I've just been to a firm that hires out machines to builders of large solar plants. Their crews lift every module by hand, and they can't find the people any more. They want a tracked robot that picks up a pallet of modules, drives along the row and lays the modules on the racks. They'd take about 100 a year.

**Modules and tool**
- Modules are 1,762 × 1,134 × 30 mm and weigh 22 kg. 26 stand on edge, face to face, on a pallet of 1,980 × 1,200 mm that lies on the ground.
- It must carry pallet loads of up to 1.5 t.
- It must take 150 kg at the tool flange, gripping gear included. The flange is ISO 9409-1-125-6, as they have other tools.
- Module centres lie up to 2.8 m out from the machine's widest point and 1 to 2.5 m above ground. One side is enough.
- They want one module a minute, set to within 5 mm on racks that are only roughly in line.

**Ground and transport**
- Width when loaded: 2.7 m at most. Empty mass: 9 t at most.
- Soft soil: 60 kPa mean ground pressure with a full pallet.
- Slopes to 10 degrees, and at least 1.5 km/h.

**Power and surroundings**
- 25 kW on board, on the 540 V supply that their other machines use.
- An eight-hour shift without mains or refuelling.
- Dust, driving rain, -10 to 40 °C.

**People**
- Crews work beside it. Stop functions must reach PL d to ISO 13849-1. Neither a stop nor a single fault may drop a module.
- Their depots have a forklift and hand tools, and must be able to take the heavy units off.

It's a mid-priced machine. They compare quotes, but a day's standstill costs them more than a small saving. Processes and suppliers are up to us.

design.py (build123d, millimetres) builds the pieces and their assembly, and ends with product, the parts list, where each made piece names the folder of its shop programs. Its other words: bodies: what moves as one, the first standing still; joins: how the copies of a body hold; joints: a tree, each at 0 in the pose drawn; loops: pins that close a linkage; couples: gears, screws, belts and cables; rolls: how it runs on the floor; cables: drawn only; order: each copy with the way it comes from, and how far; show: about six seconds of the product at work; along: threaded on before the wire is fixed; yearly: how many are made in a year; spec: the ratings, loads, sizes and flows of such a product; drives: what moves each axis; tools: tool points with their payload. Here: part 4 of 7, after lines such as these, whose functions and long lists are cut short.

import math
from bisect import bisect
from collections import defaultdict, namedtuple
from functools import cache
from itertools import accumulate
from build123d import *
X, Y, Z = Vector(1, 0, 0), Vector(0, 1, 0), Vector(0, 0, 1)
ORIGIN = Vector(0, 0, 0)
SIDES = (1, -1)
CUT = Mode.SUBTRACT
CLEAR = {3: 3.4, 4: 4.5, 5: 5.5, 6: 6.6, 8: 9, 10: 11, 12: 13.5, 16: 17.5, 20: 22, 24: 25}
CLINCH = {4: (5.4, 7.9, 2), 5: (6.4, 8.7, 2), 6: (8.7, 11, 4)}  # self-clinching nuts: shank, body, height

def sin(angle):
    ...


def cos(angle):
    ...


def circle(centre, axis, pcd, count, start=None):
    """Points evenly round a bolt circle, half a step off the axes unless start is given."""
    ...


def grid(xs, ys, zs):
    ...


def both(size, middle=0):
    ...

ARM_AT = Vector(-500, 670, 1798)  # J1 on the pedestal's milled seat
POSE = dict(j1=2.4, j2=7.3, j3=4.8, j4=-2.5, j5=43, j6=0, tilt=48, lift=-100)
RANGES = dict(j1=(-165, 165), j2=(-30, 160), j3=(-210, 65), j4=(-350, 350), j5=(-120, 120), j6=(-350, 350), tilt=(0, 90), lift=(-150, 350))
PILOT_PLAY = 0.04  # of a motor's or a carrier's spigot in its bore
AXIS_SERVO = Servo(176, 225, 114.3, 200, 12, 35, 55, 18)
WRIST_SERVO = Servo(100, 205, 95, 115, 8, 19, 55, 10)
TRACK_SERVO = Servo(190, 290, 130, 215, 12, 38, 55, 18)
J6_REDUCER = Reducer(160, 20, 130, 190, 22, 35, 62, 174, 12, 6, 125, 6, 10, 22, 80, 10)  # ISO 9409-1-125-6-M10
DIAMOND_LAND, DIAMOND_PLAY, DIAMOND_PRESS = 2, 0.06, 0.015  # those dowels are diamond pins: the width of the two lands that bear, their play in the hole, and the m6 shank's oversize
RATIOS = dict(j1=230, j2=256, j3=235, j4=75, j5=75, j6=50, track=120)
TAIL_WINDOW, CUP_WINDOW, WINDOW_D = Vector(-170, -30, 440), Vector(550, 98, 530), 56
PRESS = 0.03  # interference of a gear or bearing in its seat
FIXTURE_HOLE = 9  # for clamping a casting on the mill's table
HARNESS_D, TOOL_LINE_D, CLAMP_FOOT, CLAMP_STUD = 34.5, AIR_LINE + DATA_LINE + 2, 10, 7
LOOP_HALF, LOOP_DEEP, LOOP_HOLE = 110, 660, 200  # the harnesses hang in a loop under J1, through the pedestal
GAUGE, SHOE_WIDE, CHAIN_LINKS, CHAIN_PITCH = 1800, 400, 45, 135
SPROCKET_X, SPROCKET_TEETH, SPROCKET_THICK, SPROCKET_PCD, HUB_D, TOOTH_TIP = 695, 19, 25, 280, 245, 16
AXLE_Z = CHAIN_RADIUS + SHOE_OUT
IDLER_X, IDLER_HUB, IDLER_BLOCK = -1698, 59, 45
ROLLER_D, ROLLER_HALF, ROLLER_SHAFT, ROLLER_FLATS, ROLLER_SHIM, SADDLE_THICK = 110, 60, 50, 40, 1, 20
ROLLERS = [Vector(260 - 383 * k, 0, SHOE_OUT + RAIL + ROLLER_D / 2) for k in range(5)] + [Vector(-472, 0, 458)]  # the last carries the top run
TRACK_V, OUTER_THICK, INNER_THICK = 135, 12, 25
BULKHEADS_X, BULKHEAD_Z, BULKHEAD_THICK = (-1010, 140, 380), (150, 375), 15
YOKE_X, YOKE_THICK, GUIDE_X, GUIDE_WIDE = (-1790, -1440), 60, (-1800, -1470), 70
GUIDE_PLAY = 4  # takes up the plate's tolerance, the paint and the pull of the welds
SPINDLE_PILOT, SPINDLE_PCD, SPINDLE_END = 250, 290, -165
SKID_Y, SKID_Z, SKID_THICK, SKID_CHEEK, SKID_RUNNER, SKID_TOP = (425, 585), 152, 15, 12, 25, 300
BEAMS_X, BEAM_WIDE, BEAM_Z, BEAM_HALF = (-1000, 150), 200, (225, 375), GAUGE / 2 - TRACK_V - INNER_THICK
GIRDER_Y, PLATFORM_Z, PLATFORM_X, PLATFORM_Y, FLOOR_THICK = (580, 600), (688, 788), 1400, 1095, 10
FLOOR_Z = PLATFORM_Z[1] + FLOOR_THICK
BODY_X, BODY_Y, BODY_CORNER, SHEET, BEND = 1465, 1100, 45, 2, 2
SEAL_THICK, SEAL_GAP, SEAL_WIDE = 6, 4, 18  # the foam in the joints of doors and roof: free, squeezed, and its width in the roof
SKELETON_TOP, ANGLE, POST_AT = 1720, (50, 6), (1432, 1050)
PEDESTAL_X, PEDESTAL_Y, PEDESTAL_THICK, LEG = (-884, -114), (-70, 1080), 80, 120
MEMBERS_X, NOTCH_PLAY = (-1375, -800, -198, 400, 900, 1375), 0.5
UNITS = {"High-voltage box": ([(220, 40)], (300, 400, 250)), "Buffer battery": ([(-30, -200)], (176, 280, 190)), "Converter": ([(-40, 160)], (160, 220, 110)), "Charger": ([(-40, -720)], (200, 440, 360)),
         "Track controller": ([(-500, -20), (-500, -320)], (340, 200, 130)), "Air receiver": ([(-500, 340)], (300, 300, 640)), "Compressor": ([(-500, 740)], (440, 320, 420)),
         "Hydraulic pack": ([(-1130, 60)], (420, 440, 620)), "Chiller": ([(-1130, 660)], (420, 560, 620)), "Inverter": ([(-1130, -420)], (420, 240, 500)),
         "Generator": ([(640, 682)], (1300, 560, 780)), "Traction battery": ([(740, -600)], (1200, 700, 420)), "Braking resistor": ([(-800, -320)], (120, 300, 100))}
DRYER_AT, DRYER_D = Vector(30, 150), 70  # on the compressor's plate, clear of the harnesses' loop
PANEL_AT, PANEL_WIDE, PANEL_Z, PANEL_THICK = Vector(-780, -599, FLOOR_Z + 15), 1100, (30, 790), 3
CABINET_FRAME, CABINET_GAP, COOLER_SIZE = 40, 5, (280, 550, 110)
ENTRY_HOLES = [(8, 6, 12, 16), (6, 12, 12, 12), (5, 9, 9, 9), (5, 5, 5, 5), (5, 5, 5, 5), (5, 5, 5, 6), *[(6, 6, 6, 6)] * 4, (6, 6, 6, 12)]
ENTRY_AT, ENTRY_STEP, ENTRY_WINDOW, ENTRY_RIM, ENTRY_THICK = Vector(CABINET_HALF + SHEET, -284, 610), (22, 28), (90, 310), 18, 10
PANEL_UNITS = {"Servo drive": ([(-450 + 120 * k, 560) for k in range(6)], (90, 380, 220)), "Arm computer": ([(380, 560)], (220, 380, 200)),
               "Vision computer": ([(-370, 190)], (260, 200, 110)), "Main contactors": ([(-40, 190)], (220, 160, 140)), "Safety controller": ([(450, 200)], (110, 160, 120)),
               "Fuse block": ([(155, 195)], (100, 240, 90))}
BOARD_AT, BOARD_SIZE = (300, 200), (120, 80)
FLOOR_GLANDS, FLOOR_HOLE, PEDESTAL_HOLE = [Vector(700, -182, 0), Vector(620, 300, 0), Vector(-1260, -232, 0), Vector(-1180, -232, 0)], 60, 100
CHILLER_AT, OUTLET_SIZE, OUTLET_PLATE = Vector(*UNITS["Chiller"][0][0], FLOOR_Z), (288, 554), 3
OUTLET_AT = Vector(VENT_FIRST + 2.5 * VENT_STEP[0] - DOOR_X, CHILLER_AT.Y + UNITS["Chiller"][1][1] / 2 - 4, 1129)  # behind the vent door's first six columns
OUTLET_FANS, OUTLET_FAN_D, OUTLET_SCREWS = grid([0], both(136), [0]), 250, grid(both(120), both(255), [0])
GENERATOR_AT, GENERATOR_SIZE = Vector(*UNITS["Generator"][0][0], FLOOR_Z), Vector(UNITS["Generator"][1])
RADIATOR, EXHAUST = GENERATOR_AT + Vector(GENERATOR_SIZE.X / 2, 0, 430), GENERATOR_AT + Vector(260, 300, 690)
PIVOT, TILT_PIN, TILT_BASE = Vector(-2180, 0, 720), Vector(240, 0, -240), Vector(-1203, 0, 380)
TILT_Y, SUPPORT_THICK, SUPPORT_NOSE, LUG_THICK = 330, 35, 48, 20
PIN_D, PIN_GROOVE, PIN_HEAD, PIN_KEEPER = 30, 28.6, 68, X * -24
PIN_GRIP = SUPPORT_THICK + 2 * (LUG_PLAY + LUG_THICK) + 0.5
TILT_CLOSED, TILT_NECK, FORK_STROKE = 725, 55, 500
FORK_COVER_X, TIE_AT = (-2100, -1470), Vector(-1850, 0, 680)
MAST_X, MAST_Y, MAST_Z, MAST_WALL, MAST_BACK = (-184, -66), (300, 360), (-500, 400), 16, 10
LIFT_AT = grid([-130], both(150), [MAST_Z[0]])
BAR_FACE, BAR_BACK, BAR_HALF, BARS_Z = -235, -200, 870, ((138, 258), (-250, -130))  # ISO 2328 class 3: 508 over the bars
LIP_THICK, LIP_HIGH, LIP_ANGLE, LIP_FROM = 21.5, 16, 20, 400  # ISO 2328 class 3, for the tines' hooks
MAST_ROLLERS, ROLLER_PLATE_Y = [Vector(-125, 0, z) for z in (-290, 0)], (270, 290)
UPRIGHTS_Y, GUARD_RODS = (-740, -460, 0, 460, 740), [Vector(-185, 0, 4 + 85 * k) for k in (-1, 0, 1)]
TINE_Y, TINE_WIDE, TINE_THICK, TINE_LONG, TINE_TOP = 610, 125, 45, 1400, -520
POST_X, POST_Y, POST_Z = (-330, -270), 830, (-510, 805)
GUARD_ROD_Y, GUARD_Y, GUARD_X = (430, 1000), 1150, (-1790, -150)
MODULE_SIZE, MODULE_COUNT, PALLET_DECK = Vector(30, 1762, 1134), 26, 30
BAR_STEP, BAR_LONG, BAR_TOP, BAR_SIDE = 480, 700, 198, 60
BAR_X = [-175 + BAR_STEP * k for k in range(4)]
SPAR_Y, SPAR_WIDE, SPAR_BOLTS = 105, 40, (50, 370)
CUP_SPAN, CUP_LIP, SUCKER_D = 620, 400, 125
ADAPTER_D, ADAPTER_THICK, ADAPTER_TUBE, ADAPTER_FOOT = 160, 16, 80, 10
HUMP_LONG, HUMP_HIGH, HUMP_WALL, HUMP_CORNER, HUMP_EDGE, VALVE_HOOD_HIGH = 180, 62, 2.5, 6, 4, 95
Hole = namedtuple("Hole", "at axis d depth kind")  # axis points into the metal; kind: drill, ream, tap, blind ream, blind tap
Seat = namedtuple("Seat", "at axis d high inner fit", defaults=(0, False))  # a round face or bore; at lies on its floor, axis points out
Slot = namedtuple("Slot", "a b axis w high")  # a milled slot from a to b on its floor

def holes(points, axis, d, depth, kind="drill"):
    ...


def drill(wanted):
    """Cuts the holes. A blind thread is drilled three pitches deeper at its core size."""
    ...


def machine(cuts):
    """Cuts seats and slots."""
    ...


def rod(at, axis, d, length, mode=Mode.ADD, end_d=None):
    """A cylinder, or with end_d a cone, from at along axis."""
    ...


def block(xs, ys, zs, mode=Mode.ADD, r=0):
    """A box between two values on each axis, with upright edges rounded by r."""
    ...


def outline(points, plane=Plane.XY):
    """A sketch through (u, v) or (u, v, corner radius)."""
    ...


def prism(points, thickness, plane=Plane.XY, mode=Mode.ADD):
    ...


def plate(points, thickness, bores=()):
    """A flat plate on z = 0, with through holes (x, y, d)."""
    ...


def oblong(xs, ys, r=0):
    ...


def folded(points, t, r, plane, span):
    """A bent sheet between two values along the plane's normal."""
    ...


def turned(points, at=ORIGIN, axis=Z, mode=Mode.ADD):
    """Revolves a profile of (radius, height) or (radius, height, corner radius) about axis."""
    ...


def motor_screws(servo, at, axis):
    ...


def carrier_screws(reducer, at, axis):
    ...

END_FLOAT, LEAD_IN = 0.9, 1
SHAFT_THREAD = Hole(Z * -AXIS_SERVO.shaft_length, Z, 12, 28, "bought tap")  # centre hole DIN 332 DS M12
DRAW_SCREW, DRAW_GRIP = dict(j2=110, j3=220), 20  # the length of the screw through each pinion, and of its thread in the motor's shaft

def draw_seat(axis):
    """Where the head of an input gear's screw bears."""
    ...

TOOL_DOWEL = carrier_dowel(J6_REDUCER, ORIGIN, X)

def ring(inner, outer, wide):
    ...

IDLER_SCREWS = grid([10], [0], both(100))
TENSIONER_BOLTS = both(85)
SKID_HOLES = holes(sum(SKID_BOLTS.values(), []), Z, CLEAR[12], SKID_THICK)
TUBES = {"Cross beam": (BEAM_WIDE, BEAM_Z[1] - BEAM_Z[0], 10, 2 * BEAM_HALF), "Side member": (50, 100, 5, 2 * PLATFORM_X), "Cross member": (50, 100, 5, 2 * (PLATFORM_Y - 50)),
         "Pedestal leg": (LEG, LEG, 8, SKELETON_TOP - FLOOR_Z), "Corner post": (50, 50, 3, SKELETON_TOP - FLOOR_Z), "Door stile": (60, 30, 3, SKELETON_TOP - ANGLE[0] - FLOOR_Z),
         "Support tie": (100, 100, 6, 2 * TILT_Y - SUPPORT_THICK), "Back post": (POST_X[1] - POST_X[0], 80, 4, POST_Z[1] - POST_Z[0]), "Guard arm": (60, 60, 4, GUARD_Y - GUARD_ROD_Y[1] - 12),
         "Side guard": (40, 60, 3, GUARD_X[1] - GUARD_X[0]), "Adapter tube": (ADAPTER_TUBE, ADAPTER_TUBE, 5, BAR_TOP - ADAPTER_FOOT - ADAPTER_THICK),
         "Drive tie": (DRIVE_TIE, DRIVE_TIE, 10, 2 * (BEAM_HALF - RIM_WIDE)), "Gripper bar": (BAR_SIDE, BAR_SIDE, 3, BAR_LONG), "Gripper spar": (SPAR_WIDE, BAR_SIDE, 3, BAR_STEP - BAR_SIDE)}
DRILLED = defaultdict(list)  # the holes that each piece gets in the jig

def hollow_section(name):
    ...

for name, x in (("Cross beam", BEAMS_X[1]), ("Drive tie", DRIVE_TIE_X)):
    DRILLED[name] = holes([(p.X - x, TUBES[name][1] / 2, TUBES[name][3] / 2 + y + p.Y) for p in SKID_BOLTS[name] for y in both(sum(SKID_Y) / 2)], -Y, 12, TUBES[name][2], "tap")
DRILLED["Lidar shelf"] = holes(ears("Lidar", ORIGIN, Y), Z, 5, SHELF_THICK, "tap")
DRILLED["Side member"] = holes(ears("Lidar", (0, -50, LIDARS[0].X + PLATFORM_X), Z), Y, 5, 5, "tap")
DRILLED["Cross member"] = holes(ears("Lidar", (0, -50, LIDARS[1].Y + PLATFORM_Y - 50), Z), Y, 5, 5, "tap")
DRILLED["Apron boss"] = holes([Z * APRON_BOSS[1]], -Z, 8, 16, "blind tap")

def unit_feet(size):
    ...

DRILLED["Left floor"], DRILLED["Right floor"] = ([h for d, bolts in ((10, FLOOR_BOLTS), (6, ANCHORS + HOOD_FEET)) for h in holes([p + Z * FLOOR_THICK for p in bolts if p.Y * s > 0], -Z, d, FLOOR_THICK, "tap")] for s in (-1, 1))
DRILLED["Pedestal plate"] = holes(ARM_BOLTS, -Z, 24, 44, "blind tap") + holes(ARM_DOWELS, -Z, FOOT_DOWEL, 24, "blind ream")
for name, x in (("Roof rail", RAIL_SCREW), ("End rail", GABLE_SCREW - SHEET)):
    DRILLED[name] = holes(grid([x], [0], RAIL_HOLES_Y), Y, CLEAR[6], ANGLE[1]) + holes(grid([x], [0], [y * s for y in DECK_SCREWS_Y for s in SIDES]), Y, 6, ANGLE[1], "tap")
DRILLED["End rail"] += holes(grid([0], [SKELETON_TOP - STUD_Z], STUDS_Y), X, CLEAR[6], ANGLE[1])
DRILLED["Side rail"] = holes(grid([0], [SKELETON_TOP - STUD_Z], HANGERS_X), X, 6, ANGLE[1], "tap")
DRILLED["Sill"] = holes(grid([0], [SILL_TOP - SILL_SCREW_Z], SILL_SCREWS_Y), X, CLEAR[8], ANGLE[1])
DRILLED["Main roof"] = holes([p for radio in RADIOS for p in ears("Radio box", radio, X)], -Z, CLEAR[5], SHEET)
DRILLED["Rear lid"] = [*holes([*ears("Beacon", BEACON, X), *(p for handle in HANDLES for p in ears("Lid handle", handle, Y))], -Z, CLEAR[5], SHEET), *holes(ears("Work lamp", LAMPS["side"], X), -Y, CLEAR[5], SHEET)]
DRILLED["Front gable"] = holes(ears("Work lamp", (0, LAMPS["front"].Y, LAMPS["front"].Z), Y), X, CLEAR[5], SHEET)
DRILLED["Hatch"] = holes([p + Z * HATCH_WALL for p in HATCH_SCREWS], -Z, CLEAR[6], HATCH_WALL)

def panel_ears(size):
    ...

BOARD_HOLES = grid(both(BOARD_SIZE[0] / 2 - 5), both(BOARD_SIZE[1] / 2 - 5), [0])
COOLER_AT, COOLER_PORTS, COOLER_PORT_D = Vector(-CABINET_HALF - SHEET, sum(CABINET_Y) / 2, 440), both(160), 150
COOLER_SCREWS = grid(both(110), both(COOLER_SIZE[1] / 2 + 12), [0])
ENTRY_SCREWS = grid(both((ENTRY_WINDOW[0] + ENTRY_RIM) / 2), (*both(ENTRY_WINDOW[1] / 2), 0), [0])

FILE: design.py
def entry_hole(row, column):
    """From the entry plate's middle."""
    return Vector(ENTRY_STEP[0] * (1.5 - column), ENTRY_STEP[1] * (row - (len(ENTRY_HOLES) - 1) / 2))


def make_entry_plate():
    with BuildPart() as entry:
        plate(oblong(*(both(size / 2 + ENTRY_RIM) for size in ENTRY_WINDOW), 8), ENTRY_THICK, [(p.X, p.Y, CLEAR[5]) for p in ENTRY_SCREWS])
        drill([Hole(entry_hole(row, column), Z, d, ENTRY_THICK, "drill") for row, sizes in enumerate(ENTRY_HOLES) for column, d in enumerate(sizes)])
    return entry.part


def make_cabinet_cooler():
    """Its fan turns the cabinet's own air over a coil in the chiller's circuit, which takes the 700 W of drives and computers."""
    wide, high, deep = COOLER_SIZE
    with BuildPart() as cooler:
        block(both(wide / 2), both(high / 2 + 22), (0, 3))
        block(both(wide / 2), both(high / 2), (0, deep), r=6)
        block(both(wide / 2 - 20), both(high / 2 - 20), (20, deep - 20), CUT)
        drill(holes(grid([0], COOLER_PORTS, [0]), Z, COOLER_PORT_D, 20) + holes(COOLER_SCREWS, Z, CLEAR[5], 3))
    return cooler.part


def make_stop_relay_board():
    with BuildPart() as board:
        plate(oblong(both(BOARD_SIZE[0] / 2), both(BOARD_SIZE[1] / 2)), 1.6, [(p.X, p.Y, 3.2) for p in BOARD_HOLES])
    return board.part


SOCKETS = {"Servo drive": 6, "Arm computer": 5, "Vision computer": 3, "Main contactors": 2, "Safety controller": 5, "Fuse block": 7}


def socket_tip(name, k):
    _, high, deep = PANEL_UNITS[name][1]
    return Vector(0, high * ((k + 1) / (SOCKETS[name] + 1) - 0.5), deep + 12)


def panel_case(name):
    size = PANEL_UNITS[name][1]
    with BuildPart() as case:
        block(both(size[0] / 2), both(size[1] / 2 + 22), (0, 3))
        block(both(size[0] / 2), both(size[1] / 2), (0, size[2]), r=4)
        for k in range(SOCKETS[name]):
            block(both(size[0] / 4), both(10, socket_tip(name, k).Y), (size[2], socket_tip(name, k).Z))
        drill(holes([p + Z * 3 for p in panel_ears(size)], -Z, CLEAR[5], 3))
    return case.part


def make_servo_drive():
    return panel_case("Servo drive")


def make_arm_computer():
    return panel_case("Arm computer")


def make_vision_computer():
    return panel_case("Vision computer")


def make_main_contactors():
    return panel_case("Main contactors")


def make_safety_controller():
    return panel_case("Safety controller")


def make_fuse_block():
    return panel_case("Fuse block")


FAR_FOOT_HOLE = 12  # ISO 273 coarse for M10, where the feet lie over a metre apart


def skid(name):
    """The plate that a unit stands on; gives half its length, half its width and its height."""
    size = UNITS[name][1]
    block(both(size[0] / 2), both(size[1] / 2 + 30), (0, 6))
    drill(holes([p + Z * 6 for p in unit_feet(size)], -Z, FAR_FOOT_HOLE if size[0] > 1000 else CLEAR[10], 6))
    return size[0] / 2, size[1] / 2, size[2]


# Keyed sockets stand on each unit's top, with 60 mm between them for plug and fingers, and 300 mm or more free above: how many, and how many in a row
PLUGS = {"Traction battery": (4, 4), "Track controller": (6, 3), "High-voltage box": (9, 3), "Converter": (2, 1), "Buffer battery": (5, 2), "Inverter": (4, 4), "Charger": (3, 1), "Braking resistor": (1, 1)}
PLUG_STEP, PLUG_D, PLUG_HIGH = 90, 30, 18


def plug_tip(name, k):
    count, columns = PLUGS[name]
    return Vector(k % columns - (columns - 1) / 2, k // columns - (count - 1) // columns / 2) * PLUG_STEP + Z * (UNITS[name][1][2] + PLUG_HIGH)


def finned_case(name, fins):
    with BuildPart() as case:
        x, y, z = skid(name)
        block(both(x), both(y - 4), (0, z - 16), r=8)
        for k in range(fins):
            block(both(x - 10), both(3, 2 * (y - 14) * (k / (fins - 1) - 0.5)), (z - 16, z))
        corner = plug_tip(name, 0)
        block(both(corner.X - 25), both(corner.Y - 25), (z - 16, z), r=8)
        for k in range(PLUGS[name][0]):
            rod(plug_tip(name, k), -Z, PLUG_D, PLUG_HIGH)
    return case.part


def make_traction_battery():
    return finned_case("Traction battery", 6)


def make_track_controller():
    return finned_case("Track controller", 8)


def make_high_voltage_box():
    return finned_case("High-voltage box", 2)


def make_converter():
    return finned_case("Converter", 8)


def make_buffer_battery():
    return finned_case("Buffer battery", 2)


def make_inverter():
    return finned_case("Inverter", 8)


def make_charger():
    return finned_case("Charger", 10)


def make_braking_resistor():
    """Takes the arm's braking energy, outside the sealed cabinet."""
    return finned_case("Braking resistor", 10)


def make_generator():
    """From the rear: radiator, four-cylinder diesel engine with silencer and air cleaner, and alternator, on one bed."""
    outlet = EXHAUST - GENERATOR_AT
    with BuildPart() as generator:
        x, y, z = skid("Generator")
        for side in SIDES:
            block(both(x), ((y - 70) * side, (y - 10) * side), (0, 90))
        block((x - 110, x), both(y - 10), (0, z - 40), r=12)
        rod((x - 110, 0, RADIATOR.Z - FLOOR_Z), -X, 440, 70)
        block((-150, 440), both(130), (0, 200), r=20)
        block((-170, 480), both(160), (200, 560), r=25)
        block((-130, 440), both(95), (560, 670), r=40)
        rod((-170, 0, 320), -X, 430, 90)
        rod((-260, 0, 320), -X, 370, x - 270)
        block((-560, -330), both(140), (0, 200))
        block((-600, -360), both(120), (480, 620), r=10)
        rod((-300, 190, outlet.Z), X, 170, 520)
        rod(outlet - X * 90, -Y, 44, 60)
        rod(outlet, -X, 50, 120)  # exhaust outlet
        rod((100, 135, 480), Z, 50, 200)
        rod((-200, -185, 610), X, 170, 300)
        rod((0, -140, 480), Z, 60, 100)
    return generator.part


OUTLET_THREADS = holes([OUTLET_AT - CHILLER_AT + Vector(p.X, 0, p.Y) for p in OUTLET_SCREWS], -Y, 5, 10, "bought tap")


def make_chiller():
    """Two fans draw the body's air through its condenser, and blow it out by the duct."""
    with BuildPart() as chiller:
        x, y, z = skid("Chiller")
        block(both(x), both(y - 4), (0, z), r=10)
        block((-60, x), both(y - 44), (70, z - 40), CUT)
        for k in range(-5, 6):
            block((x - 30, x), both(8, 40 * k), (70, z - 40))  # condenser
        for p in OUTLET_FANS:
            turned(oblong((45, OUTLET_FAN_D / 2), (0, 40)), OUTLET_AT - CHILLER_AT + Z * p.Y, -Y, CUT)
        block(both(6, OUTLET_AT.X - CHILLER_AT.X), (y - 44, y - 24), (10, z - 10))  # carries the fans' hubs
        drill(OUTLET_THREADS)
    return chiller.part


def make_outlet_plate():
    with BuildPart() as flange:
        plate(oblong(*(both(size / 2 + 5) for size in OUTLET_SIZE), 3), OUTLET_PLATE, [*((p.X, p.Y, OUTLET_FAN_D) for p in OUTLET_FANS), *((p.X, p.Y, CLEAR[5]) for p in OUTLET_SCREWS)])
    return flange.part


def make_outlet_half():
    """Two of these lead the chiller's warm air to the vent door."""
    x, y = (size / 2 for size in OUTLET_SIZE)
    with BuildPart() as duct:
        folded([(x, SHEET - y), (x, y), (-x, y)], SHEET, BEND, Plane.XY, (OUTLET_PLATE, BODY_Y - SHEET - SEAL_GAP - OUTLET_AT.Y))
    return duct.part


def make_outlet_seal():
    """On the vent door, on the webs between its holes."""
    with BuildPart() as seal:
        for edge, mode in ((5, Mode.ADD), (-5, CUT)):
            block(*(both(size / 2 + edge) for size in OUTLET_SIZE), (0, SEAL_THICK), mode)
    return seal.part


def make_hydraulic_pack():
    """Tank, upright motor with the pump under it, valve block and filter."""
    with BuildPart() as pack:
        x, y, z = skid("Hydraulic pack")
        block(both(x), both(y - 4), (0, 280), r=20)
        turned([(0, 280), (125, 280), (125, 300), (100, 300), (100, z, 25), (0, z)], (60, 70, 0))
        block((-190, -70), (-200, -40), (280, 420))
        rod((100, -140, 280), Z, 80, 150)
    return pack.part


def make_compressor():
    with BuildPart() as compressor:
        x, y, z = skid("Compressor")
        block(both(x - 30), both(70), (0, 80))
        rod((-x, 0, 160), X, 220, 2 * x)
        for lean in (-28, 28):
            rod((x - 80, 0, 160), Vector(0, sin(lean), cos(lean)), 110, z - 160)
        rod(DRYER_AT, Z, DRYER_D, z)  # separator and dryer
        rod(DRYER_AT + Vector(0, -15, 360), X, 20, 110)
    return compressor.part


def make_air_receiver():
    with BuildPart() as receiver:
        x, y, z = skid("Air receiver")
        turned([(0, 0), (110, 0), (110, 40), (x - 4, 60, 30), (x - 4, z - 40, 80), (18, z - 40), (18, z), (0, z)])
    return receiver.part


# ---------------------------------------------------------------- fork

SUPPORT_TOP = PIVOT.Z + SUPPORT_NOSE
FORK_COVER_SCREWS = (FORK_COVER_X[0] + 60, FORK_COVER_X[1] - 60)
SUPPORT_CUTS = [Seat(Vector(PIVOT.X, PIVOT.Z, -0.5), Z, PIN_D + 4, SUPPORT_THICK + 0.5, 0, True)]
SUPPORT_FIXTURE = holes(grid((PIVOT.X + 70, PIVOT.X + 200), both(25, PIVOT.Z), [SUPPORT_THICK]), -Z, FIXTURE_HOLE, SUPPORT_THICK)
DRILLED["Fork support"] = holes(grid(FORK_COVER_SCREWS, [SUPPORT_TOP], [SUPPORT_THICK / 2]), -Y, 8, 16, "blind tap") + SUPPORT_FIXTURE


def make_fork_support():
    nose, beam, half = PIVOT.X - SUPPORT_NOSE, BEAMS_X[0], BEAM_WIDE / 2 - 20
    with BuildPart() as support:
        plate([(nose, SUPPORT_TOP, SUPPORT_NOSE - 1), (nose, PIVOT.Z - SUPPORT_NOSE, SUPPORT_NOSE - 1), (PIVOT.X + 20, PIVOT.Z - SUPPORT_NOSE, 60), (-1940, 570, 100), (beam - 130, 480, 30), (beam - half, BEAM_Z[1]),
               (beam + half, BEAM_Z[1]), (MEMBERS_X[1] + 25, PLATFORM_Z[0] - 40), (MEMBERS_X[1] + 25, PLATFORM_Z[0]), (-PLATFORM_X, PLATFORM_Z[0]), (-PLATFORM_X, SUPPORT_TOP)], SUPPORT_THICK)
        machine(SUPPORT_CUTS)
        drill(DRILLED["Fork support"])
    return support.part


def make_support_tie():
    return hollow_section("Support tie")


# The lugs' eyes are bored in line after welding. The screw that keeps the pin from turning has a thread on each side, so that a worn pin can be turned over.
LUG_EYES = {"Cylinder lug": [Vector(TILT_BASE.X, TILT_BASE.Z)], "Mast lug": [ORIGIN, Vector(TILT_PIN.X, TILT_PIN.Z)]}
LUG_CUTS = {name: [Seat(p - Z * 0.5, Z, PIN_D, LUG_THICK + 0.5, 0, True) for p in eyes] for name, eyes in LUG_EYES.items()}
DRILLED.update({name: holes([p + PIN_KEEPER * s + Z * LUG_THICK for p in eyes for s in SIDES], -Z, 8, LUG_THICK, "tap") for name, eyes in LUG_EYES.items()})


def make_cylinder_lug():
    face, (x, _, z) = BEAMS_X[0] - BEAM_WIDE / 2, TILT_BASE
    with BuildPart() as lug:
        plate([(face, BEAM_Z[0] + 30), (face, BEAM_Z[1]), (BEAMS_X[0], BEAM_Z[1]), (BEAMS_X[0], 580, 20), (face - 50, 580, 20), (x - 45, z + 20, 44), (x - 45, z - 35, 44)], LUG_THICK)
        machine(LUG_CUTS["Cylinder lug"])
        drill(DRILLED["Cylinder lug"])
    return lug.part


def make_fork_cover():
    half = TILT_Y + 55
    with BuildPart() as cover:
        folded([(half, -60), (half, SHEET), (-half, SHEET), (-half, -60)], SHEET, BEND, Plane.YZ, FORK_COVER_X)
        drill(holes(grid(FORK_COVER_SCREWS, both(TILT_Y), [SHEET]), -Z, CLEAR[8], SHEET))
    return cover.part


DRILLED["Fork pin"] = holes([PIN_KEEPER - Z * 6], Z, CLEAR[8], 6)
PIN_PROFILE = [(0, -6), (PIN_HEAD / 2 - 1, -6), (PIN_HEAD / 2, -5), (PIN_HEAD / 2, 0), (PIN_D / 2 - 0.05, 0), (PIN_D / 2 - 0.05, PIN_GRIP), (PIN_GROOVE / 2, PIN_GRIP), (PIN_GROOVE / 2, PIN_GRIP + 1.6), (PIN_D / 2 - 0.05, PIN_GRIP + 1.6),
               (PIN_D / 2 - 0.05, PIN_GRIP + 5), (PIN_D / 2 - 1, PIN_GRIP + 6), (0, PIN_GRIP + 6)]


def make_fork_pin():
    with BuildPart() as pin:
        turned(PIN_PROFILE)
        drill(DRILLED["Fork pin"])
    return pin.part


def cylinder_eye(way):
    rod(Y * -17, Y, 60, 34)
    block((0, TILT_NECK * way), both(17), both(22))


def make_tilt_barrel():
    front = TILT_CLOSED - TILT_NECK - 12
    with BuildPart() as barrel:
        cylinder_eye(1)
        rod(X * TILT_NECK, X, 75, front - TILT_NECK)
        for x in (TILT_NECK + 20, front - 30):
            rod(X * x, Z, 25, 47)  # oil ports
        rod(X * (TILT_NECK + 15), X, 63, FORK_STROKE + 45, CUT)
        rod(X * front, -X, 35.1, 60, CUT)
        rod(Y * -18, Y, PIN_D + 0.1, 36, CUT)
    return barrel.part


def make_tilt_rod():
    long = TILT_CLOSED - TILT_NECK - 15
    with BuildPart() as piston:
        cylinder_eye(-1)
        rod(X * -40, -X, 35, long - 40)
        rod(X * -long, X, 62.9, 45)
        rod(Y * -18, Y, PIN_D + 0.1, 36, CUT)
    return piston.part


def make_mast_channel():
    half, leg, t = (MAST_X[1] - MAST_X[0]) / 2, MAST_Y[1] - MAST_Y[0], MAST_WALL
    with BuildPart() as channel:
        prism([(-half, 0), (half, 0), (half, leg), (half - t, leg), (half - t, t), (t - half, t), (t - half, leg), (-half, leg)], MAST_Z[1] - MAST_Z[0])
    return channel.part


def make_mast_back():
    with BuildPart() as back:
        plate(oblong(both(MAST_Y[1] + 20), MAST_Z, 10), MAST_BACK)
        for ys, zs in (((-270, 270), (110, 340)), ((-270, -30), (-250, 40)), ((30, 270), (-250, 40)), *((both(75, y), (-460, -320)) for y in (-195, 0, 195))):
            prism(oblong(ys, zs, 15), MAST_BACK, mode=CUT)
    return back.part


def make_mast_foot():
    with BuildPart() as foot:
        plate(oblong((MAST_X[0] - 10, MAST_X[1] + MAST_BACK), both(MAST_Y[1] + 20), 8), 20, [(p.X, p.Y, CLEAR[16]) for p in LIFT_AT])
    return foot.part


def make_mast_lug():
    back, (x, _, z) = MAST_X[1] + MAST_BACK, TILT_PIN
    with BuildPart() as lug:
        plate([(back, 60), (back, -330), (x + 45, z - 50, 44), (x + 45, z + 25, 44), (30, 60, 50)], LUG_THICK)
        machine(LUG_CUTS["Mast lug"])
        drill(DRILLED["Mast lug"])
    return lug.part


LIFT_ROD = BARS_Z[0][1] + RANGES["lift"][0] - MAST_Z[0] - 25
LIFT_PORTS = (70, 110)
LIFT_BARREL_HOLE, LIFT_ROD_HOLE = holes([ORIGIN], Z, 16, 22, "bought tap"), holes([ORIGIN], -Z, 16, 30, "bought tap")


def make_lift_barrel():
    with BuildPart() as barrel:
        turned([(0, 0), (31, 0), (31, 602), (16.05, 602), (16.05, 25 + FORK_STROKE + 40), (25, 25 + FORK_STROKE + 40), (25, 25), (0, 25)])
        for z in LIFT_PORTS:
            rod((28, 0, z), X, 24, 14)
        rod((34, 0, LIFT_PORTS[1]), Z, 10, FORK_STROKE - 20)  # line to the rod's side
        drill(LIFT_BARREL_HOLE)
    return barrel.part


def make_lift_rod():
    with BuildPart() as piston:
        turned([(0, 0), (0, -LIFT_ROD), (24.95, -LIFT_ROD), (24.95, 40 - LIFT_ROD), (16, 40 - LIFT_ROD), (16, 0)])
        drill(LIFT_ROD_HOLE)
    return piston.part


POST_BOLTS = [Vector(0, POST_Y * s, 30 * k) for s in SIDES for k in SIDES]
BAR_HIGH, BAR_THICK = BARS_Z[0][1] - BARS_Z[0][0], BAR_BACK - BAR_FACE
DRILLED["Carriage bar"] = [*holes([p - X * (BAR_THICK / 2) for p in POST_BOLTS], X, CLEAR[12], BAR_THICK), *holes(grid([(LIP_THICK - BAR_THICK) / 2], both(TINE_Y), [BAR_HIGH / 2]), -Z, 10, 22, "blind tap")]
LIP_LEAN, REBATE = math.tan(math.radians(LIP_ANGLE)), 16
REBATE_AT = Vector(LIP_THICK - BAR_THICK / 2 + LIP_HIGH * LIP_LEAN, 0, BAR_HIGH / 2 - LIP_HIGH) + Vector(cos(LIP_ANGLE), 0, sin(LIP_ANGLE)) * (REBATE / 2)
BAR_CUTS = [Slot(REBATE_AT + Y * (LIP_FROM * s), REBATE_AT + Y * ((BAR_HALF + REBATE) * s), Vector(-sin(LIP_ANGLE), 0, cos(LIP_ANGLE)), REBATE, LIP_HIGH + 2) for s in SIDES]
BAR_NOTCHES = [Slot(*(Vector(x, 100 * k, BAR_HIGH / 2 - 6) for x in both(BAR_THICK / 2 + 7)), Z, 16, 6) for k in range(-4, 5)]
BAR_POCKETS = [Slot(*(Vector(6 - BAR_THICK / 2, y, 32 - BAR_HIGH / 2) for y in both(9, 355 * s)), -X, 32, 6) for s in SIDES]  # their ends are round


def make_carriage_bar():
    with BuildPart() as bar:
        block(both(BAR_THICK / 2), both(BAR_HALF), both(BAR_HIGH / 2))
        machine(BAR_NOTCHES + BAR_POCKETS + BAR_CUTS)
        drill(DRILLED["Carriage bar"])
    return bar.part


UPRIGHT_BACK = -145
DRILLED["Carriage upright"] = holes([(UPRIGHT_BACK, GUARD_RODS[1].Z, 10)], -X, 10, UPRIGHT_BACK - GUARD_RODS[1].X - 15, "tap")


def make_carriage_upright():
    with BuildPart() as upright:
        plate(oblong((BAR_FACE, UPRIGHT_BACK), (BARS_Z[1][1], BARS_Z[0][0])), 20, [(p.X, p.Z, 40.3) for p in GUARD_RODS])
        drill(DRILLED["Carriage upright"])
    return upright.part


def make_roller_plate():
    low, top = MAST_ROLLERS[0].Z - 45, BARS_Z[0][1]
    with BuildPart() as side:
        plate([(BAR_BACK, top), (BAR_BACK, low, 20), (-85, low, 30), (-85, 60, 40), (-150, top, 10)], ROLLER_PLATE_Y[1] - ROLLER_PLATE_Y[0], [(p.X, p.Z, 30.2) for p in MAST_ROLLERS])
    return side.part


DRILLED["Lift lug"] = holes([(p.X, p.Y, 25) for p in LIFT_AT], -Z, CLEAR[16], 25)


def make_lift_lug():
    with BuildPart() as lug:
        plate([(BAR_FACE + 6, -240), (BAR_BACK, -240), (-95, -190, 20), (-95, 190, 20), (BAR_BACK, 240), (BAR_FACE + 6, 240)], 25)
        drill(DRILLED["Lift lug"])
    return lug.part


def make_mast_roller_stub():
    """Its end carries the thrust pad that runs on the channel's web."""
    with BuildPart() as stub:
        web = MAST_Y[1] - MAST_WALL - 0.5 - ROLLER_PLATE_Y[1]
        turned([(0, -20), (15, -20), (15, 0), (28, 0), (28, 13), (22, 13), (22, 51), (26, 51), (26, web), (0, web)])
    return stub.part


def make_mast_roller():
    with BuildPart() as roller:
        turned([(22.05, 13.1), (42.5, 13.1, 2), (42.5, 50.9, 4), (22.05, 50.9)])
    return roller.part


TINE_HOOK = 42


def make_tine():
    face, sole, top, low = BAR_FACE - TINE_THICK, TINE_TOP - TINE_THICK, BARS_Z[0][1], BARS_Z[1][0] - 0.5
    lip, back, grip = BAR_FACE + LIP_THICK + 0.5, BAR_BACK + 15, LIP_HIGH - 3.5
    tip = lip + grip * LIP_LEAN
    with BuildPart() as tine:
        prism([(face - TINE_LONG, TINE_TOP), (face - TINE_LONG, TINE_TOP - 10), (face - 0.45 * TINE_LONG, sole), (BAR_FACE, sole, 60), (BAR_FACE, low - 40), (back, low - 40, 10), (back, low + grip), (tip, low + grip), (lip, low),
               (BAR_FACE, low), (BAR_FACE, top), (lip, top), (tip, top - grip), (back, top - grip), (back, top + TINE_HOOK - 25), (back - 25, top + TINE_HOOK),
               (face + 15, top + TINE_HOOK), (face, top + TINE_HOOK - 15), (face, TINE_TOP, 22)], TINE_WIDE, Plane.XZ.offset(-TINE_WIDE / 2))
        for side in SIDES:
            prism([(face - TINE_LONG, 35 * side), (face - TINE_LONG + 120, TINE_WIDE / 2 * side), (face - TINE_LONG, TINE_WIDE / 2 * side)], 60, Plane.XY.offset(sole), CUT)
        drill(holes([(BAR_FACE + LIP_THICK / 2, 0, top + TINE_HOOK)], -Z, CLEAR[10], TINE_HOOK))
    return tine.part


DRILLED["Back post"] = holes(grid([(POST_X[0] - POST_X[1]) / 2], both(18), [45 + 208 * k for k in range(7)]), X, 8, 4, "tap")
DRILLED["Post block"] = holes(grid([(BAR_FACE - POST_X[1]) / 2], [0], both(30)), -X, 12, 24, "blind tap")


def make_back_post():
    return hollow_section("Back post")


def make_post_block():
    with BuildPart() as spacer:
        block(both((BAR_FACE - POST_X[1]) / 2), both(30), both(BAR_HIGH / 2 - 5))
        drill(DRILLED["Post block"])
    return spacer.part


def make_guard_rod():
    return make_pin(40, GUARD_ROD_Y[1] - GUARD_ROD_Y[0])


def make_guard_plate():
    with BuildPart() as end:
        plate(oblong(both(45), both(150), 12), 12)
    return end.part


def make_guard_arm():
    return hollow_section("Guard arm")


def make_guard_gusset():
    with BuildPart() as gusset:
        plate([(0, 0), (TUBES["Guard arm"][3] - 10, 0), (TUBES["Guard arm"][3] - 10, 10), (10, 110), (0, 110)], 8)
    return gusset.part


def make_side_guard():
    return hollow_section("Side guard")


def make_pallet():
    with BuildPart() as pallet:
        for y in (-930, -310, 310, 930):
            block((-1200, 0), both(60, y), (0, PALLET_DECK))
        for x in (-60, -600, -1140):
            block(both(60, x), both(990), (0, PALLET_DECK))
            for y in (-930, -310, 310, 930):
                block(both(60, x), both(60, y), (-125, 0))
    return pallet.part


def make_module_stack():
    with BuildPart() as stack:
        block((-MODULE_SIZE.X * (MODULE_COUNT - 1), 0), both(MODULE_SIZE.Y / 2), (0, MODULE_SIZE.Z))
    return stack.part


def make_top_module():
    wide, high = MODULE_SIZE.Y / 10, MODULE_SIZE.Z / 5
    with BuildPart() as module:
        block((2 - MODULE_SIZE.X, 0), both(MODULE_SIZE.Y / 2), (0, MODULE_SIZE.Z))
        add([Solid.make_box(2, wide - 12, high - 12, Plane((-MODULE_SIZE.X, wide * i + 6, high * k + 6))) for i in range(-5, 5) for k in range(5)])
    return module.part


# ---------------------------------------------------------------- gripper

ADAPTER_PILOT = (J6_REDUCER.pilot - PILOT_PLAY) / 2
ADAPTER_PROFILE = [(0, -6), (ADAPTER_PILOT - 1, -6), (ADAPTER_PILOT, -5), (ADAPTER_PILOT, 0), (ADAPTER_D / 2 - 1, 0), (ADAPTER_D / 2, 1), (ADAPTER_D / 2, ADAPTER_THICK - 1), (ADAPTER_D / 2 - 1, ADAPTER_THICK), (0, ADAPTER_THICK)]
ADAPTER_SCREWS = carrier_screws(J6_REDUCER, Z * ADAPTER_THICK, Z)
DRILLED["Adapter flange"] = holes(ADAPTER_SCREWS, -Z, CLEAR[10], ADAPTER_THICK) + holes([TOOL_DOWEL + Z * ADAPTER_THICK], -Z, 10, ADAPTER_THICK, "ream")
ADAPTER_BOLTS = grid([BAR_X[0] + BAR_SIDE / 2 + x for x in SPAR_BOLTS], both(SPAR_Y), [BAR_TOP - ADAPTER_FOOT])
EJECTOR_SCREWS = grid(both(22), [0], [0])
EJECTOR_Z = 119
DRILLED["Adapter tube"] = [h for s in SIDES for h in holes([p + Vector(0, ADAPTER_TUBE / 2 * s, EJECTOR_Z - ADAPTER_THICK) for p in EJECTOR_SCREWS], Y * -s, 5, 5, "tap")]
HUMP_SCREW = CUP_SPAN / 2 + 36 - HUMP_LONG - 10
TERMINAL_SCREWS, BAR_HOSE_Y, CAMERA_X = both(90), 122, BAR_X[1] + BAR_SIDE / 2 + SPAR_BOLTS[0]
HOSE_HOLES, RIVET_NUT = (*both(CUP_SPAN / 2 - 60), *both(BAR_HOSE_Y)), 7
DRILLED["Gripper bar"] = [*holes(grid([0], [-BAR_SIDE / 2], both(CUP_SPAN / 2, BAR_LONG / 2)), Y, 20.5, BAR_SIDE), *holes(grid([0], [-BAR_SIDE / 2], both(CUP_SPAN / 2, BAR_LONG / 2)), Y, 25.5, 3.5),
                          *holes(grid([0], [-BAR_SIDE / 2], [BAR_LONG / 2 + y for y in (*both(HUMP_SCREW), *TERMINAL_SCREWS)]), Y, RIVET_NUT, 3),
                          *holes(grid([0], [-BAR_SIDE / 2], [BAR_LONG / 2 + y for y in HOSE_HOLES]), Y, 14, 3)]
DRILLED["Gripper spar"] = holes(grid([0], [-BAR_SIDE / 2], SPAR_BOLTS), Y, CLEAR[8], BAR_SIDE) + holes(grid([0], [-BAR_SIDE / 2], SPAR_BOLTS), Y, 12.2, 3.5)


def make_adapter_flange():
    """Mates with ISO 9409-1-125-6-M10."""
    with BuildPart() as flange:
        turned(ADAPTER_PROFILE)
        drill(DRILLED["Adapter flange"])
    return flange.part

def make_adapter_tube():
    return hollow_section("Adapter tube")


def make_adapter_foot():
    with BuildPart() as foot:
        plate(oblong((BAR_X[0] + 50, BAR_X[1] - 50), both(SPAR_Y + SPAR_WIDE / 2), 10), ADAPTER_FOOT, [*((p.X, p.Y, CLEAR[8]) for p in ADAPTER_BOLTS), *((p.X, p.Y, 16) for p in ADAPTER_SCREWS), (0, 0, 40)])
    return foot.part


def gusset(long, high):
    with BuildPart() as rib:
        plate([(0, 0), (long, 0), (long, 8), (0.35 * long, high), (0, high)], 8)
    return rib.part


def make_long_gusset():
    return gusset(205, 66)


def make_short_gusset():
    return gusset(76, 50)


def make_gripper_bar():
    return hollow_section("Gripper bar")


def make_gripper_spar():
    return hollow_section("Gripper spar")


def hump_form(inset):
    """A stem cover on z = 0, with y toward the bar's end and the stem at the origin."""
    with BuildPart() as form:
        for z, half, ys in ((0, BAR_SIDE / 2 - 3, (36 - HUMP_LONG + 1.2 * inset, 36)), (HUMP_HIGH - inset, 20, (-34 - 1.3 * inset, 22))):
            with BuildSketch(Plane.XY.offset(z)):
                add(outline(oblong((inset - half, half - inset), (ys[0] + inset, ys[1] - inset))))
        loft(ruled=True)
        fillet(form.edges().group_by(Axis.Z)[1], HUMP_CORNER - inset)
        fillet(form.edges().group_by(Axis.Z)[-1], HUMP_EDGE - inset)
    return form.part


HUMP_HOLE = Hole(Vector(0, HUMP_SCREW - CUP_SPAN / 2, HUMP_WALL), -Z, CLEAR[5], HUMP_WALL, "drill")


def make_stem_cover():
    screw = HUMP_HOLE.at.Y
    with BuildPart() as cover:
        add(hump_form(0))
        block(both(12), (screw - 9, screw + 16), (0, HUMP_WALL), r=4)
        add(hump_form(HUMP_WALL), mode=CUT)
        drill([HUMP_HOLE])
    return cover.part


def make_tube_plug():
    """Its ribs are drawn pressed flat"""
    ribs = BAR_SIDE / 2 - 3 + PRESS
    with BuildPart() as plug:
        block(both(BAR_SIDE / 2), both(BAR_SIDE / 2), (0, 4), r=6)
        block(both(ribs), both(ribs), (-14, 0), r=3 + PRESS)
        block(both(BAR_SIDE / 2 - 6), both(BAR_SIDE / 2 - 6), (-14, 0), CUT, r=2)
    return plug.part


STEM_END, SLEEVE_Z, G_QUARTER = CUP_LIP - 46, (BAR_TOP - 14, BAR_TOP + BAR_SIDE + 14), 13.157
CUP_STROKE, PLUNGER_TOP, STEM_PORT = 25, BAR_TOP + 28, BAR_TOP - 23


def make_cup_stem():
    """The sleeve of a spring plunger. Rod and spring move inside it, so its side port and the hose stand still."""
    floor, collar = PLUNGER_TOP - CUP_STROKE, PLUNGER_TOP + 10
    with BuildPart() as stem:
        turned([(0, STEM_PORT - 8), (9, STEM_PORT - 8), (9, SLEEVE_Z[0]), (10, SLEEVE_Z[0]), (10, SLEEVE_Z[1]), (6.55, SLEEVE_Z[1]), (6.55, collar), (8.05, collar), (8.05, floor), (3, floor),
                (3, STEM_PORT - 4), (0, STEM_PORT - 4)])
        rod(Z * STEM_PORT, -Y, 6.2, 10, CUT)
    return stem.part


def make_cup_rod():
    with BuildPart() as plunger:
        turned([(3, PLUNGER_TOP), (8, PLUNGER_TOP), (8, PLUNGER_TOP + 10), (6.5, PLUNGER_TOP + 10), (6.5, STEM_END - 12), (9.5, STEM_END - 12), (9.5, STEM_END),
                (G_QUARTER / 2, STEM_END), (G_QUARTER / 2, STEM_END + 10), (3, STEM_END + 10)])
    return plunger.part


def make_suction_cup():
    high, lip = CUP_LIP - STEM_END, SUCKER_D / 2
    with BuildPart() as cup:
        turned([(G_QUARTER / 2, 0), (22, 0), (22, 8), (40, 10), (42, 22, 4), (lip, high - 2), (lip, high), (lip - 3, high), (36, 27), (G_QUARTER / 2, 24)])
    return cup.part


def make_vacuum_generator():
    with BuildPart() as ejector:
        block((-55, 95), both(34), (0, 44), r=5)
        rod((95, 0, 22), X, 42, 70)  # silencer
        rod((-42, 0, 44), -Z, 10, 4, CUT)  # plugged gauge port
        drill(holes(grid((-47, 87), both(27), [44]), -Z, 6, 2))  # the cover's screws
        drill(holes([p + Z * 44 for p in EJECTOR_SCREWS], -Z, CLEAR[5], 44))
    return ejector.part


def make_valve_terminal():
    with BuildPart() as terminal:
        block(both(26), both(TERMINAL_SCREWS[0] + 10), (0, 3), r=4)
        block(both(26), both(68), (0, 34))
        for k in range(6):
            block(both(24), both(9, 22 * k - 55), (34, 76))
        drill(holes(grid([0], TERMINAL_SCREWS, [3]), -Z, CLEAR[5], 3))
    return terminal.part


def make_valve_hood():
    half = [(TERMINAL_SCREWS[0] + 10, 0), (74, 0), (65, VALVE_HOOD_HIGH)]
    with BuildPart() as hood:
        folded([*((-y, z) for y, z in half), *half[::-1]], SHEET, BEND, Plane.YZ, both(BAR_SIDE / 2 + 5))
        drill(holes(grid([0], TERMINAL_SCREWS, [SHEET]), -Z, CLEAR[5], SHEET))
    return hood.part


CAMERA_HOLES = holes(grid([0], both(SPAR_Y), [0]), Z, 8, 14, "bought tap")


def make_camera():
    """A stereo camera between two lamps."""
    with BuildPart() as camera:
        block(both(35), both(150), (0, 62), r=12)
        for y, d in ((-115, 44), (-55, 26), (0, 18), (55, 26), (115, 44)):
            rod((0, y, 58), Z, d, 4, CUT)
        drill(CAMERA_HOLES)
    return camera.part


# ---------------------------------------------------------------- standard parts; every screw and nut is set with thread-locking compound

CAP_HEAD = {3: 5.5, 4: 7, 5: 8.5, 6: 10, 8: 13, 10: 16, 12: 18, 16: 24}
BUTTON_HEAD = {4: 7.6, 5: 9.5, 6: 10.5, 8: 14}
HEXAGON = {5: (8, 3.5, 4.7), 6: (10, 4, 5.2), 8: (13, 5.3, 6.8), 10: (16, 6.4, 8.4), 12: (18, 7.5, 10.8), 16: (24, 10, 14.8), 20: (30, 12.5, 10), 24: (36, 15, 21.5)}  # across flats, head, nut


def hexagon(across, zs, mode=Mode.ADD):
    prism([(across / 2 / cos(30) * cos(a), across / 2 / cos(30) * sin(a)) for a in range(0, 360, 60)], zs[1] - zs[0], Plane.XY.offset(zs[0]), mode)


def make_cap_screw(d, length):
    with BuildPart() as screw:
        rod(Z * -length, Z, d, length)
        rod(ORIGIN, Z, CAP_HEAD[d], d)
        hexagon(0.8 * d, (0.45 * d, d), CUT)
    return screw.part


def make_button_screw(d, length):
    with BuildPart() as screw:
        turned([(0, -length), (d / 2, -length), (d / 2, 0), (BUTTON_HEAD[d] / 2, 0), (BUTTON_HEAD[d] / 2, 0.2 * d), (0.38 * d, 0.55 * d), (0, 0.55 * d)])
        hexagon(0.6 * d, (0.2 * d, d), CUT)
    return screw.part


def make_bolt(d, length):
    with BuildPart() as bolt:
        rod(Z * -length, Z, d, length)
        hexagon(HEXAGON[d][0], (0, HEXAGON[d][1]))
    return bolt.part


def make_nut(d):
    with BuildPart() as nut:
        hexagon(HEXAGON[d][0], (0, HEXAGON[d][2]))
        rod(ORIGIN, Z, d, HEXAGON[d][2], CUT)
    return nut.part


def make_pin(d, length):
    with BuildPart() as pin:
        rod(ORIGIN, Z, d, length)
    return pin.part


def make_diamond_pin(d):
    """Its round half is pressed in. The other half bears only along y, so the hole that it enters may lie nearer or further along x."""
    r, shank, land = (d - DIAMOND_PLAY) / 2, (d + DIAMOND_PRESS) / 2, DIAMOND_LAND / 2
    tip = math.sqrt(r * r - land * land) + land * cos(30) / sin(30)
    waist = tip * sin(30) / cos(30)
    with BuildPart() as pin:
        turned([(0, d), (r, d), (r, 2 * d - 2 * LEAD_IN), (r - LEAD_IN, 2 * d), (0, 2 * d)])
        prism([(waist, 0), (0, tip), (-waist, 0), (0, -tip)], 2 * d, mode=Mode.INTERSECT)
        turned([(0, 0), ((d - LEAD_IN) / 2, 0), (shank, LEAD_IN), (shank, d), (0, d)])
    return pin.part


def make_set_screw(d, length):
    with BuildPart() as screw:
        rod(Z * -length, Z, d, length)
        hexagon(0.5 * d, (-0.7 * d, 0), CUT)
    return screw.part


def make_clinch_nut(d=6):
    shank, body, high = CLINCH[d]
    with BuildPart() as nut:
        turned([(d / 2, -0.9), (shank / 2, -0.9), (shank / 2, 0), (body / 2, 0), (body / 2, high), (d / 2, high)])
    return nut.part


def make_rivet_nut():
    """Drawn without its bulge"""
    return ring(5, RIVET_NUT + 0.04, 11.5)


def grommet(hole, wall, bore, lip):
    with BuildPart() as bush:
        r = hole / 2
        turned([(bore / 2, -lip), (r + 0.4 * lip, -lip), (r + 0.4 * lip, 0), (r, 0), (r, wall), (r + lip, wall), (r + lip, wall + lip), (bore / 2, wall + lip)])
    return bush.part


def make_floor_grommet():
    return grommet(FLOOR_HOLE, FLOOR_THICK, 52, 3)


def make_hose_grommet():
    return grommet(14, 3, 8, 2)


def make_cable_entry():
    """Its inserts, which close round each cable, are drawn as one bore"""
    return grommet(PEDESTAL_HOLE, PEDESTAL_THICK, 82, 4)


def make_window_bush():
    return ring(48, WINDOW_D + 0.6, 14)


def make_tail_bush():
    return ring(HARNESS_D, WINDOW_D + 2, 30)


def make_loop_collar():
    """Keeps the harnesses off the plate's edge, and its upstand keeps rain out of the body."""
    r, plate_top = LOOP_HOLE / 2, ARM_AT.Z - SKELETON_TOP
    with BuildPart() as collar:
        turned([(r - 9, -6, 4), (r + 1.6, -6), (r + 1.6, 0), (r, 0), (r, plate_top), (r + 8, plate_top), (r, plate_top + 25), (r - 9, plate_top + 25, 4)])
    return collar.part


def make_bolt_sleeve():
    return ring(8.4, 12, BAR_SIDE - 3)


def make_stem_sleeve():
    return ring(20.5, 25, BAR_SIDE - 3)


def make_standoff():
    return ring(3, 4.2, 10)


def make_cover_standoff():
    return ring(5, 7.1, PANEL_THICK + CABINET_GAP)


def make_bush(bore, length):
    return ring(bore, bore + 4.06, length)


def make_circlip():
    with BuildPart() as clip:
        turned(oblong((PIN_GROOVE / 2, PIN_GROOVE / 2 + 3.5), (0, 1.5)))
        block(both(2.1), (-25, 0), (0, 1.5), CUT)
    return clip.part


# ---------------------------------------------------------------- layout

places, bodies, joins, joints, couples, loops, stops = defaultdict(list), defaultdict(list), [], [], [], [], []


def listed(vector):
    return [round(v, 4) + 0.0 for v in vector]


def at(point, z=Z, x=None):
    """A place with its z axis along z."""
    return Location(Plane(Vector(point), x_dir=x or (X if abs(z.X) < 0.9 else Y), z_dir=z))


def spot(frame, point=ORIGIN):
    return listed((frame * Pos(point)).position)


def heading(frame, way):
    return listed((frame * Pos(way)).position - frame.position)


def placed(name, piece):
    return [place * piece for place in places[name]]


class Group:
    """Pieces that are put together in the order in which they are named. Places and ways are in the current frame."""

    def __init__(self, name, body, frame=Location()):
        self.name, self.steps = name, []
        self.on(body, frame)

    def on(self, body, frame=None):
        self.body, self.frame = body, frame or self.frame

    def copy(self, piece, place=Location(), body=None):
        places[piece].append(self.frame * place)
        bodies[body or self.body].append(f"{piece}-{len(places[piece])}")
        return f"{piece}-{len(places[piece])}"

    def step(self, copies, way, travel, **words):
        route = {"path": [heading(self.frame, leg) for leg in way]} if isinstance(way, list) else {"from": heading(self.frame, way), "travel": travel} if way else {}
        self.steps.append({"put": copies, **route, **words})
        return copies

    def put(self, piece, where=Location(), way=None, travel=0, body=None, **held):
        """One copy, or one at each of several places. weld=, press=, clamp=: the copies that it is joined to."""
        copies = self.step([self.copy(piece, place, body) for place in (where if isinstance(where, list) else [where])], way, travel)
        joins.extend([a, b, kind] for kind, others in held.items() for a in copies for b in (others if isinstance(others, list) else [others]))
        return copies if isinstance(where, list) else copies[0]

    def unit(self, parts, place, way=None, travel=0):
        """A bought unit: its parts as (piece, body) or (piece, body, place)."""
        return self.step([self.copy(piece, own[0] if own else place, body) for piece, body, *own in parts], way, travel)

    def screws(self, piece, points, axis, body=None, then=()):
        """Screws or nuts, with their heads toward axis. then: the rest of their way out, where it isn't straight."""
        long = int(piece.split("x")[-1]) + 1 if "x" in piece else 30
        return self.put(piece, [at(p, axis) for p in points], [axis * long, *then] if then else axis, long, body)

    def take(self, group, way, travel):
        self.steps.append({"group": group.name, "steps": group.steps})
        self.step(["@" + group.name], way, travel)


def joint(name, on, moves, frame, point, axis, kind="hinge", **words):
    joints.append({"name": name, "type": kind, "on": on, "moves": moves, "at": spot(frame, point), "axis": heading(frame, axis), **words})


def couple(follows, drive, ratio, between, **words):
    couples.append({"follows": follows, "drive": drive, "ratio": ratio, "between": between, **words})


def servo(group, size, place, name, grip, travel=80, then=(), carries=None):
    """A motor with its screws, on a hinge of its own. grip: the screws' length; carries: the piece that is screwed or shrunk on its shaft first, and its place on the motor."""
    motor = {"Axis": AXIS_SERVO, "Wrist": WRIST_SERVO, "Track": TRACK_SERVO}[size]
    way, names = Vector(heading(place, Z)), [(f"{size} motor {part}", f"{name} rotor" if part == "rotor" else None) for part in ("stator", "rotor", "brake", "encoder")]
    if carries:
        bench = Group(f"{name} motor", group.body, group.frame * place)
        parts = bench.unit(names, Location())
        if name in DRAW_SCREW:
            bench.put(*carries, -Z, 60, f"{name} rotor")
            bench.screws(f"Screw M{SHAFT_THREAD.d}x{DRAW_SCREW[name]}", [draw_seat(name)], -Z, f"{name} rotor")
        else:
            bench.put(*carries, -Z, 60, f"{name} rotor", press=parts[1])
        group.take(bench, way, travel)
    else:
        parts = group.unit(names, place, way, travel)
    group.screws(f"Screw M{motor.screw}x{grip}", [spot(place, p) for p in motor_screws(motor, Z * motor.lip, Z)], way, then=then)
    joint(f"{name} rotor", group.body, f"{name} rotor", group.frame * place, ORIGIN, Z)
    return parts


def upright(ys, x=0, z=0):
    """Stands a plate, drawn in x and z, between two values of y."""
    return at((x, max(ys), z), -Y)


def weld(copy, *others):
    joins.extend([copy, other, "weld"] for other in others)


def reach(axis):
    return [round(end - POSE[axis], 1) for end in RANGES[axis]]


def seen(frame, other, place=Location()):
    """A place in the other frame, as seen from this one."""
    return frame.inverse() * other * place


# Tracks

TRACKS = {"left": -1, "right": 1}


def across(side, *vs):
    return [side * (GAUGE / 2 + v) for v in vs]


def track_frame(name, side):
    """MAG welded."""
    frame, middle = Group(f"{name} track frame", "frame"), side * GAUGE / 2
    guides = lambda v: [at((GUIDE_X[0], middle + side * v, AXLE_Z + z), X, Y) for z in (-YOKE_THICK / 2 - 10 - GUIDE_PLAY, YOKE_THICK / 2 + 10)]
    saddles = lambda s: [at((p.X, max(across(side, TRACK_V * s, (TRACK_V - SADDLE_THICK) * s)), p.Z), -Y, X if p.Z < AXLE_Z else -X) for p in ROLLERS]
    inner = frame.put("Track inner plate", upright(across(side, -TRACK_V, -TRACK_V - INNER_THICK)))
    frame.put("Guide bar", guides(GUIDE_WIDE / 2 - TRACK_V), Y * side, 20, weld=inner)
    frame.put("Roller saddle", saddles(-1), Y * side, 20, weld=inner)
    walls = frame.put("Track bulkhead", [at((x, middle, 0), X, Y) for x in BULKHEADS_X], Y * side, 20, weld=inner)
    top = frame.put("Track top plate", Pos(0, middle, BULKHEAD_Z[1]), Y * side, 40, weld=inner)
    cheek = Group(f"{name} outer side", "frame")
    outer = cheek.put("Track outer plate", upright(across(side, TRACK_V, TRACK_V + OUTER_THICK)))
    cheek.put("Guide bar", guides(TRACK_V - GUIDE_WIDE / 2), Y * -side, 20, weld=outer)
    cheek.put("Roller saddle", saddles(1), Y * -side, 20, weld=outer)
    frame.take(cheek, Y * side, 100)
    weld(outer, top, *walls)
    return frame, inner


def wheel_group(name, piece, shaft, centre):
    wheel = Group(name, "frame")
    _, copy = wheel.unit([(shaft, None), (piece, name)], at(centre, Y))
    joint(name, "frame", name, Location(), centre, Y)
    return wheel, copy


def running_gear(robot, name, side):
    middle, out = Y * (side * GAUGE / 2), Y * side
    wheels = {}
    for k, p in enumerate(ROLLERS):
        roller, wheels[roller.name] = wheel_group(f"{name} roller {k + 1}", "Track roller", "Roller shaft", middle + p)
        for s in SIDES:
            roller.put("Roller shim", at(middle + p + Y * (TRACK_V * s), Y * -s), Y * s, 20)  # picked to suit the welded frame
        robot.take(roller, *((-Z, 130) if p.Z < AXLE_Z else ([Z * 110, out * 300], 0)))
    for s in SIDES:
        robot.screws("Bolt M16x45", [middle + p + out * (s * (TRACK_V + (OUTER_THICK if s > 0 else INNER_THICK))) for p in ROLLERS], out * s)
    axle = middle + Vector(IDLER_X, 0, AXLE_Z)
    idler, wheels[idler.name] = wheel_group(f"{name} idler", "Idler", "Idler shaft", axle)
    # The yoke slides in its guides to tension the chain, but is drawn fast where it is set
    idler.put("Idler yoke", Pos(middle + Z * (AXLE_Z - YOKE_THICK / 2)), X, 300)
    idler.screws("Screw M12x55", [axle + Vector(p.X, p.Z, 0) for p in IDLER_SCREWS], -X, then=[X * -120])
    idler.put("Track tensioner", Pos(middle + Vector(YOKE_X[1], 0, AXLE_Z)), X, 40)
    for v in TENSIONER_BOLTS:
        idler.put("Screw M12x35", at(middle + Vector(YOKE_X[1] + 20, v, AXLE_Z), X), [X * 36, Y * v])
    robot.take(idler, -X, 900)
    robot.put("Screw M12x35", [at(middle + Vector(BULKHEADS_X[0] + BULKHEAD_THICK, v, AXLE_Z), X) for v in TENSIONER_BOLTS], [X * 200, Z * -200])
    drive = at(middle + Vector(SPROCKET_X, 0, AXLE_Z), out)
    _, hub, sun = robot.unit([("Final drive spindle", None), ("Final drive hub", f"{name} track"), ("Final drive input", f"{name} track rotor", at(drive.position, out, Z))], drive, out, 60)
    robot.screws("Bolt M16x45", [spot(drive, p) for p in circle(Z * (-TRACK_V - INNER_THICK), Z, SPINDLE_PCD, 12)], -out, then=[out * -200, Z * 240, X * 1000])
    joins.append([servo(robot, "Track", at(spot(drive, Z * SPINDLE_END), -out, Z), f"{name} track", 40, 200, [out * -300, Z * 240, X * 1000])[1], sun, "press"])
    guard, under = Group(f"{name} motor guard", "frame"), Y * (side * sum(SKID_Y) / 2)
    skid = guard.put("Motor skid", Pos(under))
    guard.put("Skid cheek", upright((SKID_Y[0] * side, (SKID_Y[0] - SKID_CHEEK) * side)), -out, 20, weld=skid)
    guard.put("Skid runner", upright((SKID_Y[1] * side, (SKID_Y[1] + SKID_RUNNER) * side)), out, 20, weld=skid)
    robot.take(guard, [Z * -78, out * -200, X * 1200], 0)
    robot.screws("Bolt M12x25", [h.at + under for h in SKID_HOLES], -Z)
    sprocket = robot.put("Sprocket", at(spot(drive, Z * (-SPROCKET_THICK / 2)), out, -Z), out, 180, f"{name} track")
    robot.screws("Screw M12x40", [spot(drive, p) for p in circle(Z * (SPROCKET_THICK / 2), Z, SPROCKET_PCD, 12)], out, f"{name} track")
    chain = robot.step([robot.copy("Track chain", at(middle, -Y))], None, 0, in_place="opened")[0]
    joint(f"{name} track", "frame", f"{name} track", drive, ORIGIN, Z * side)
    couple(f"{name} track rotor", f"{name} track", RATIOS["track"], [sun, hub], unit=True)
    couples.extend({"follows": wheel, "drive": f"{name} track", "between": [copy, sprocket], "belt": chain} for wheel, copy in wheels.items())
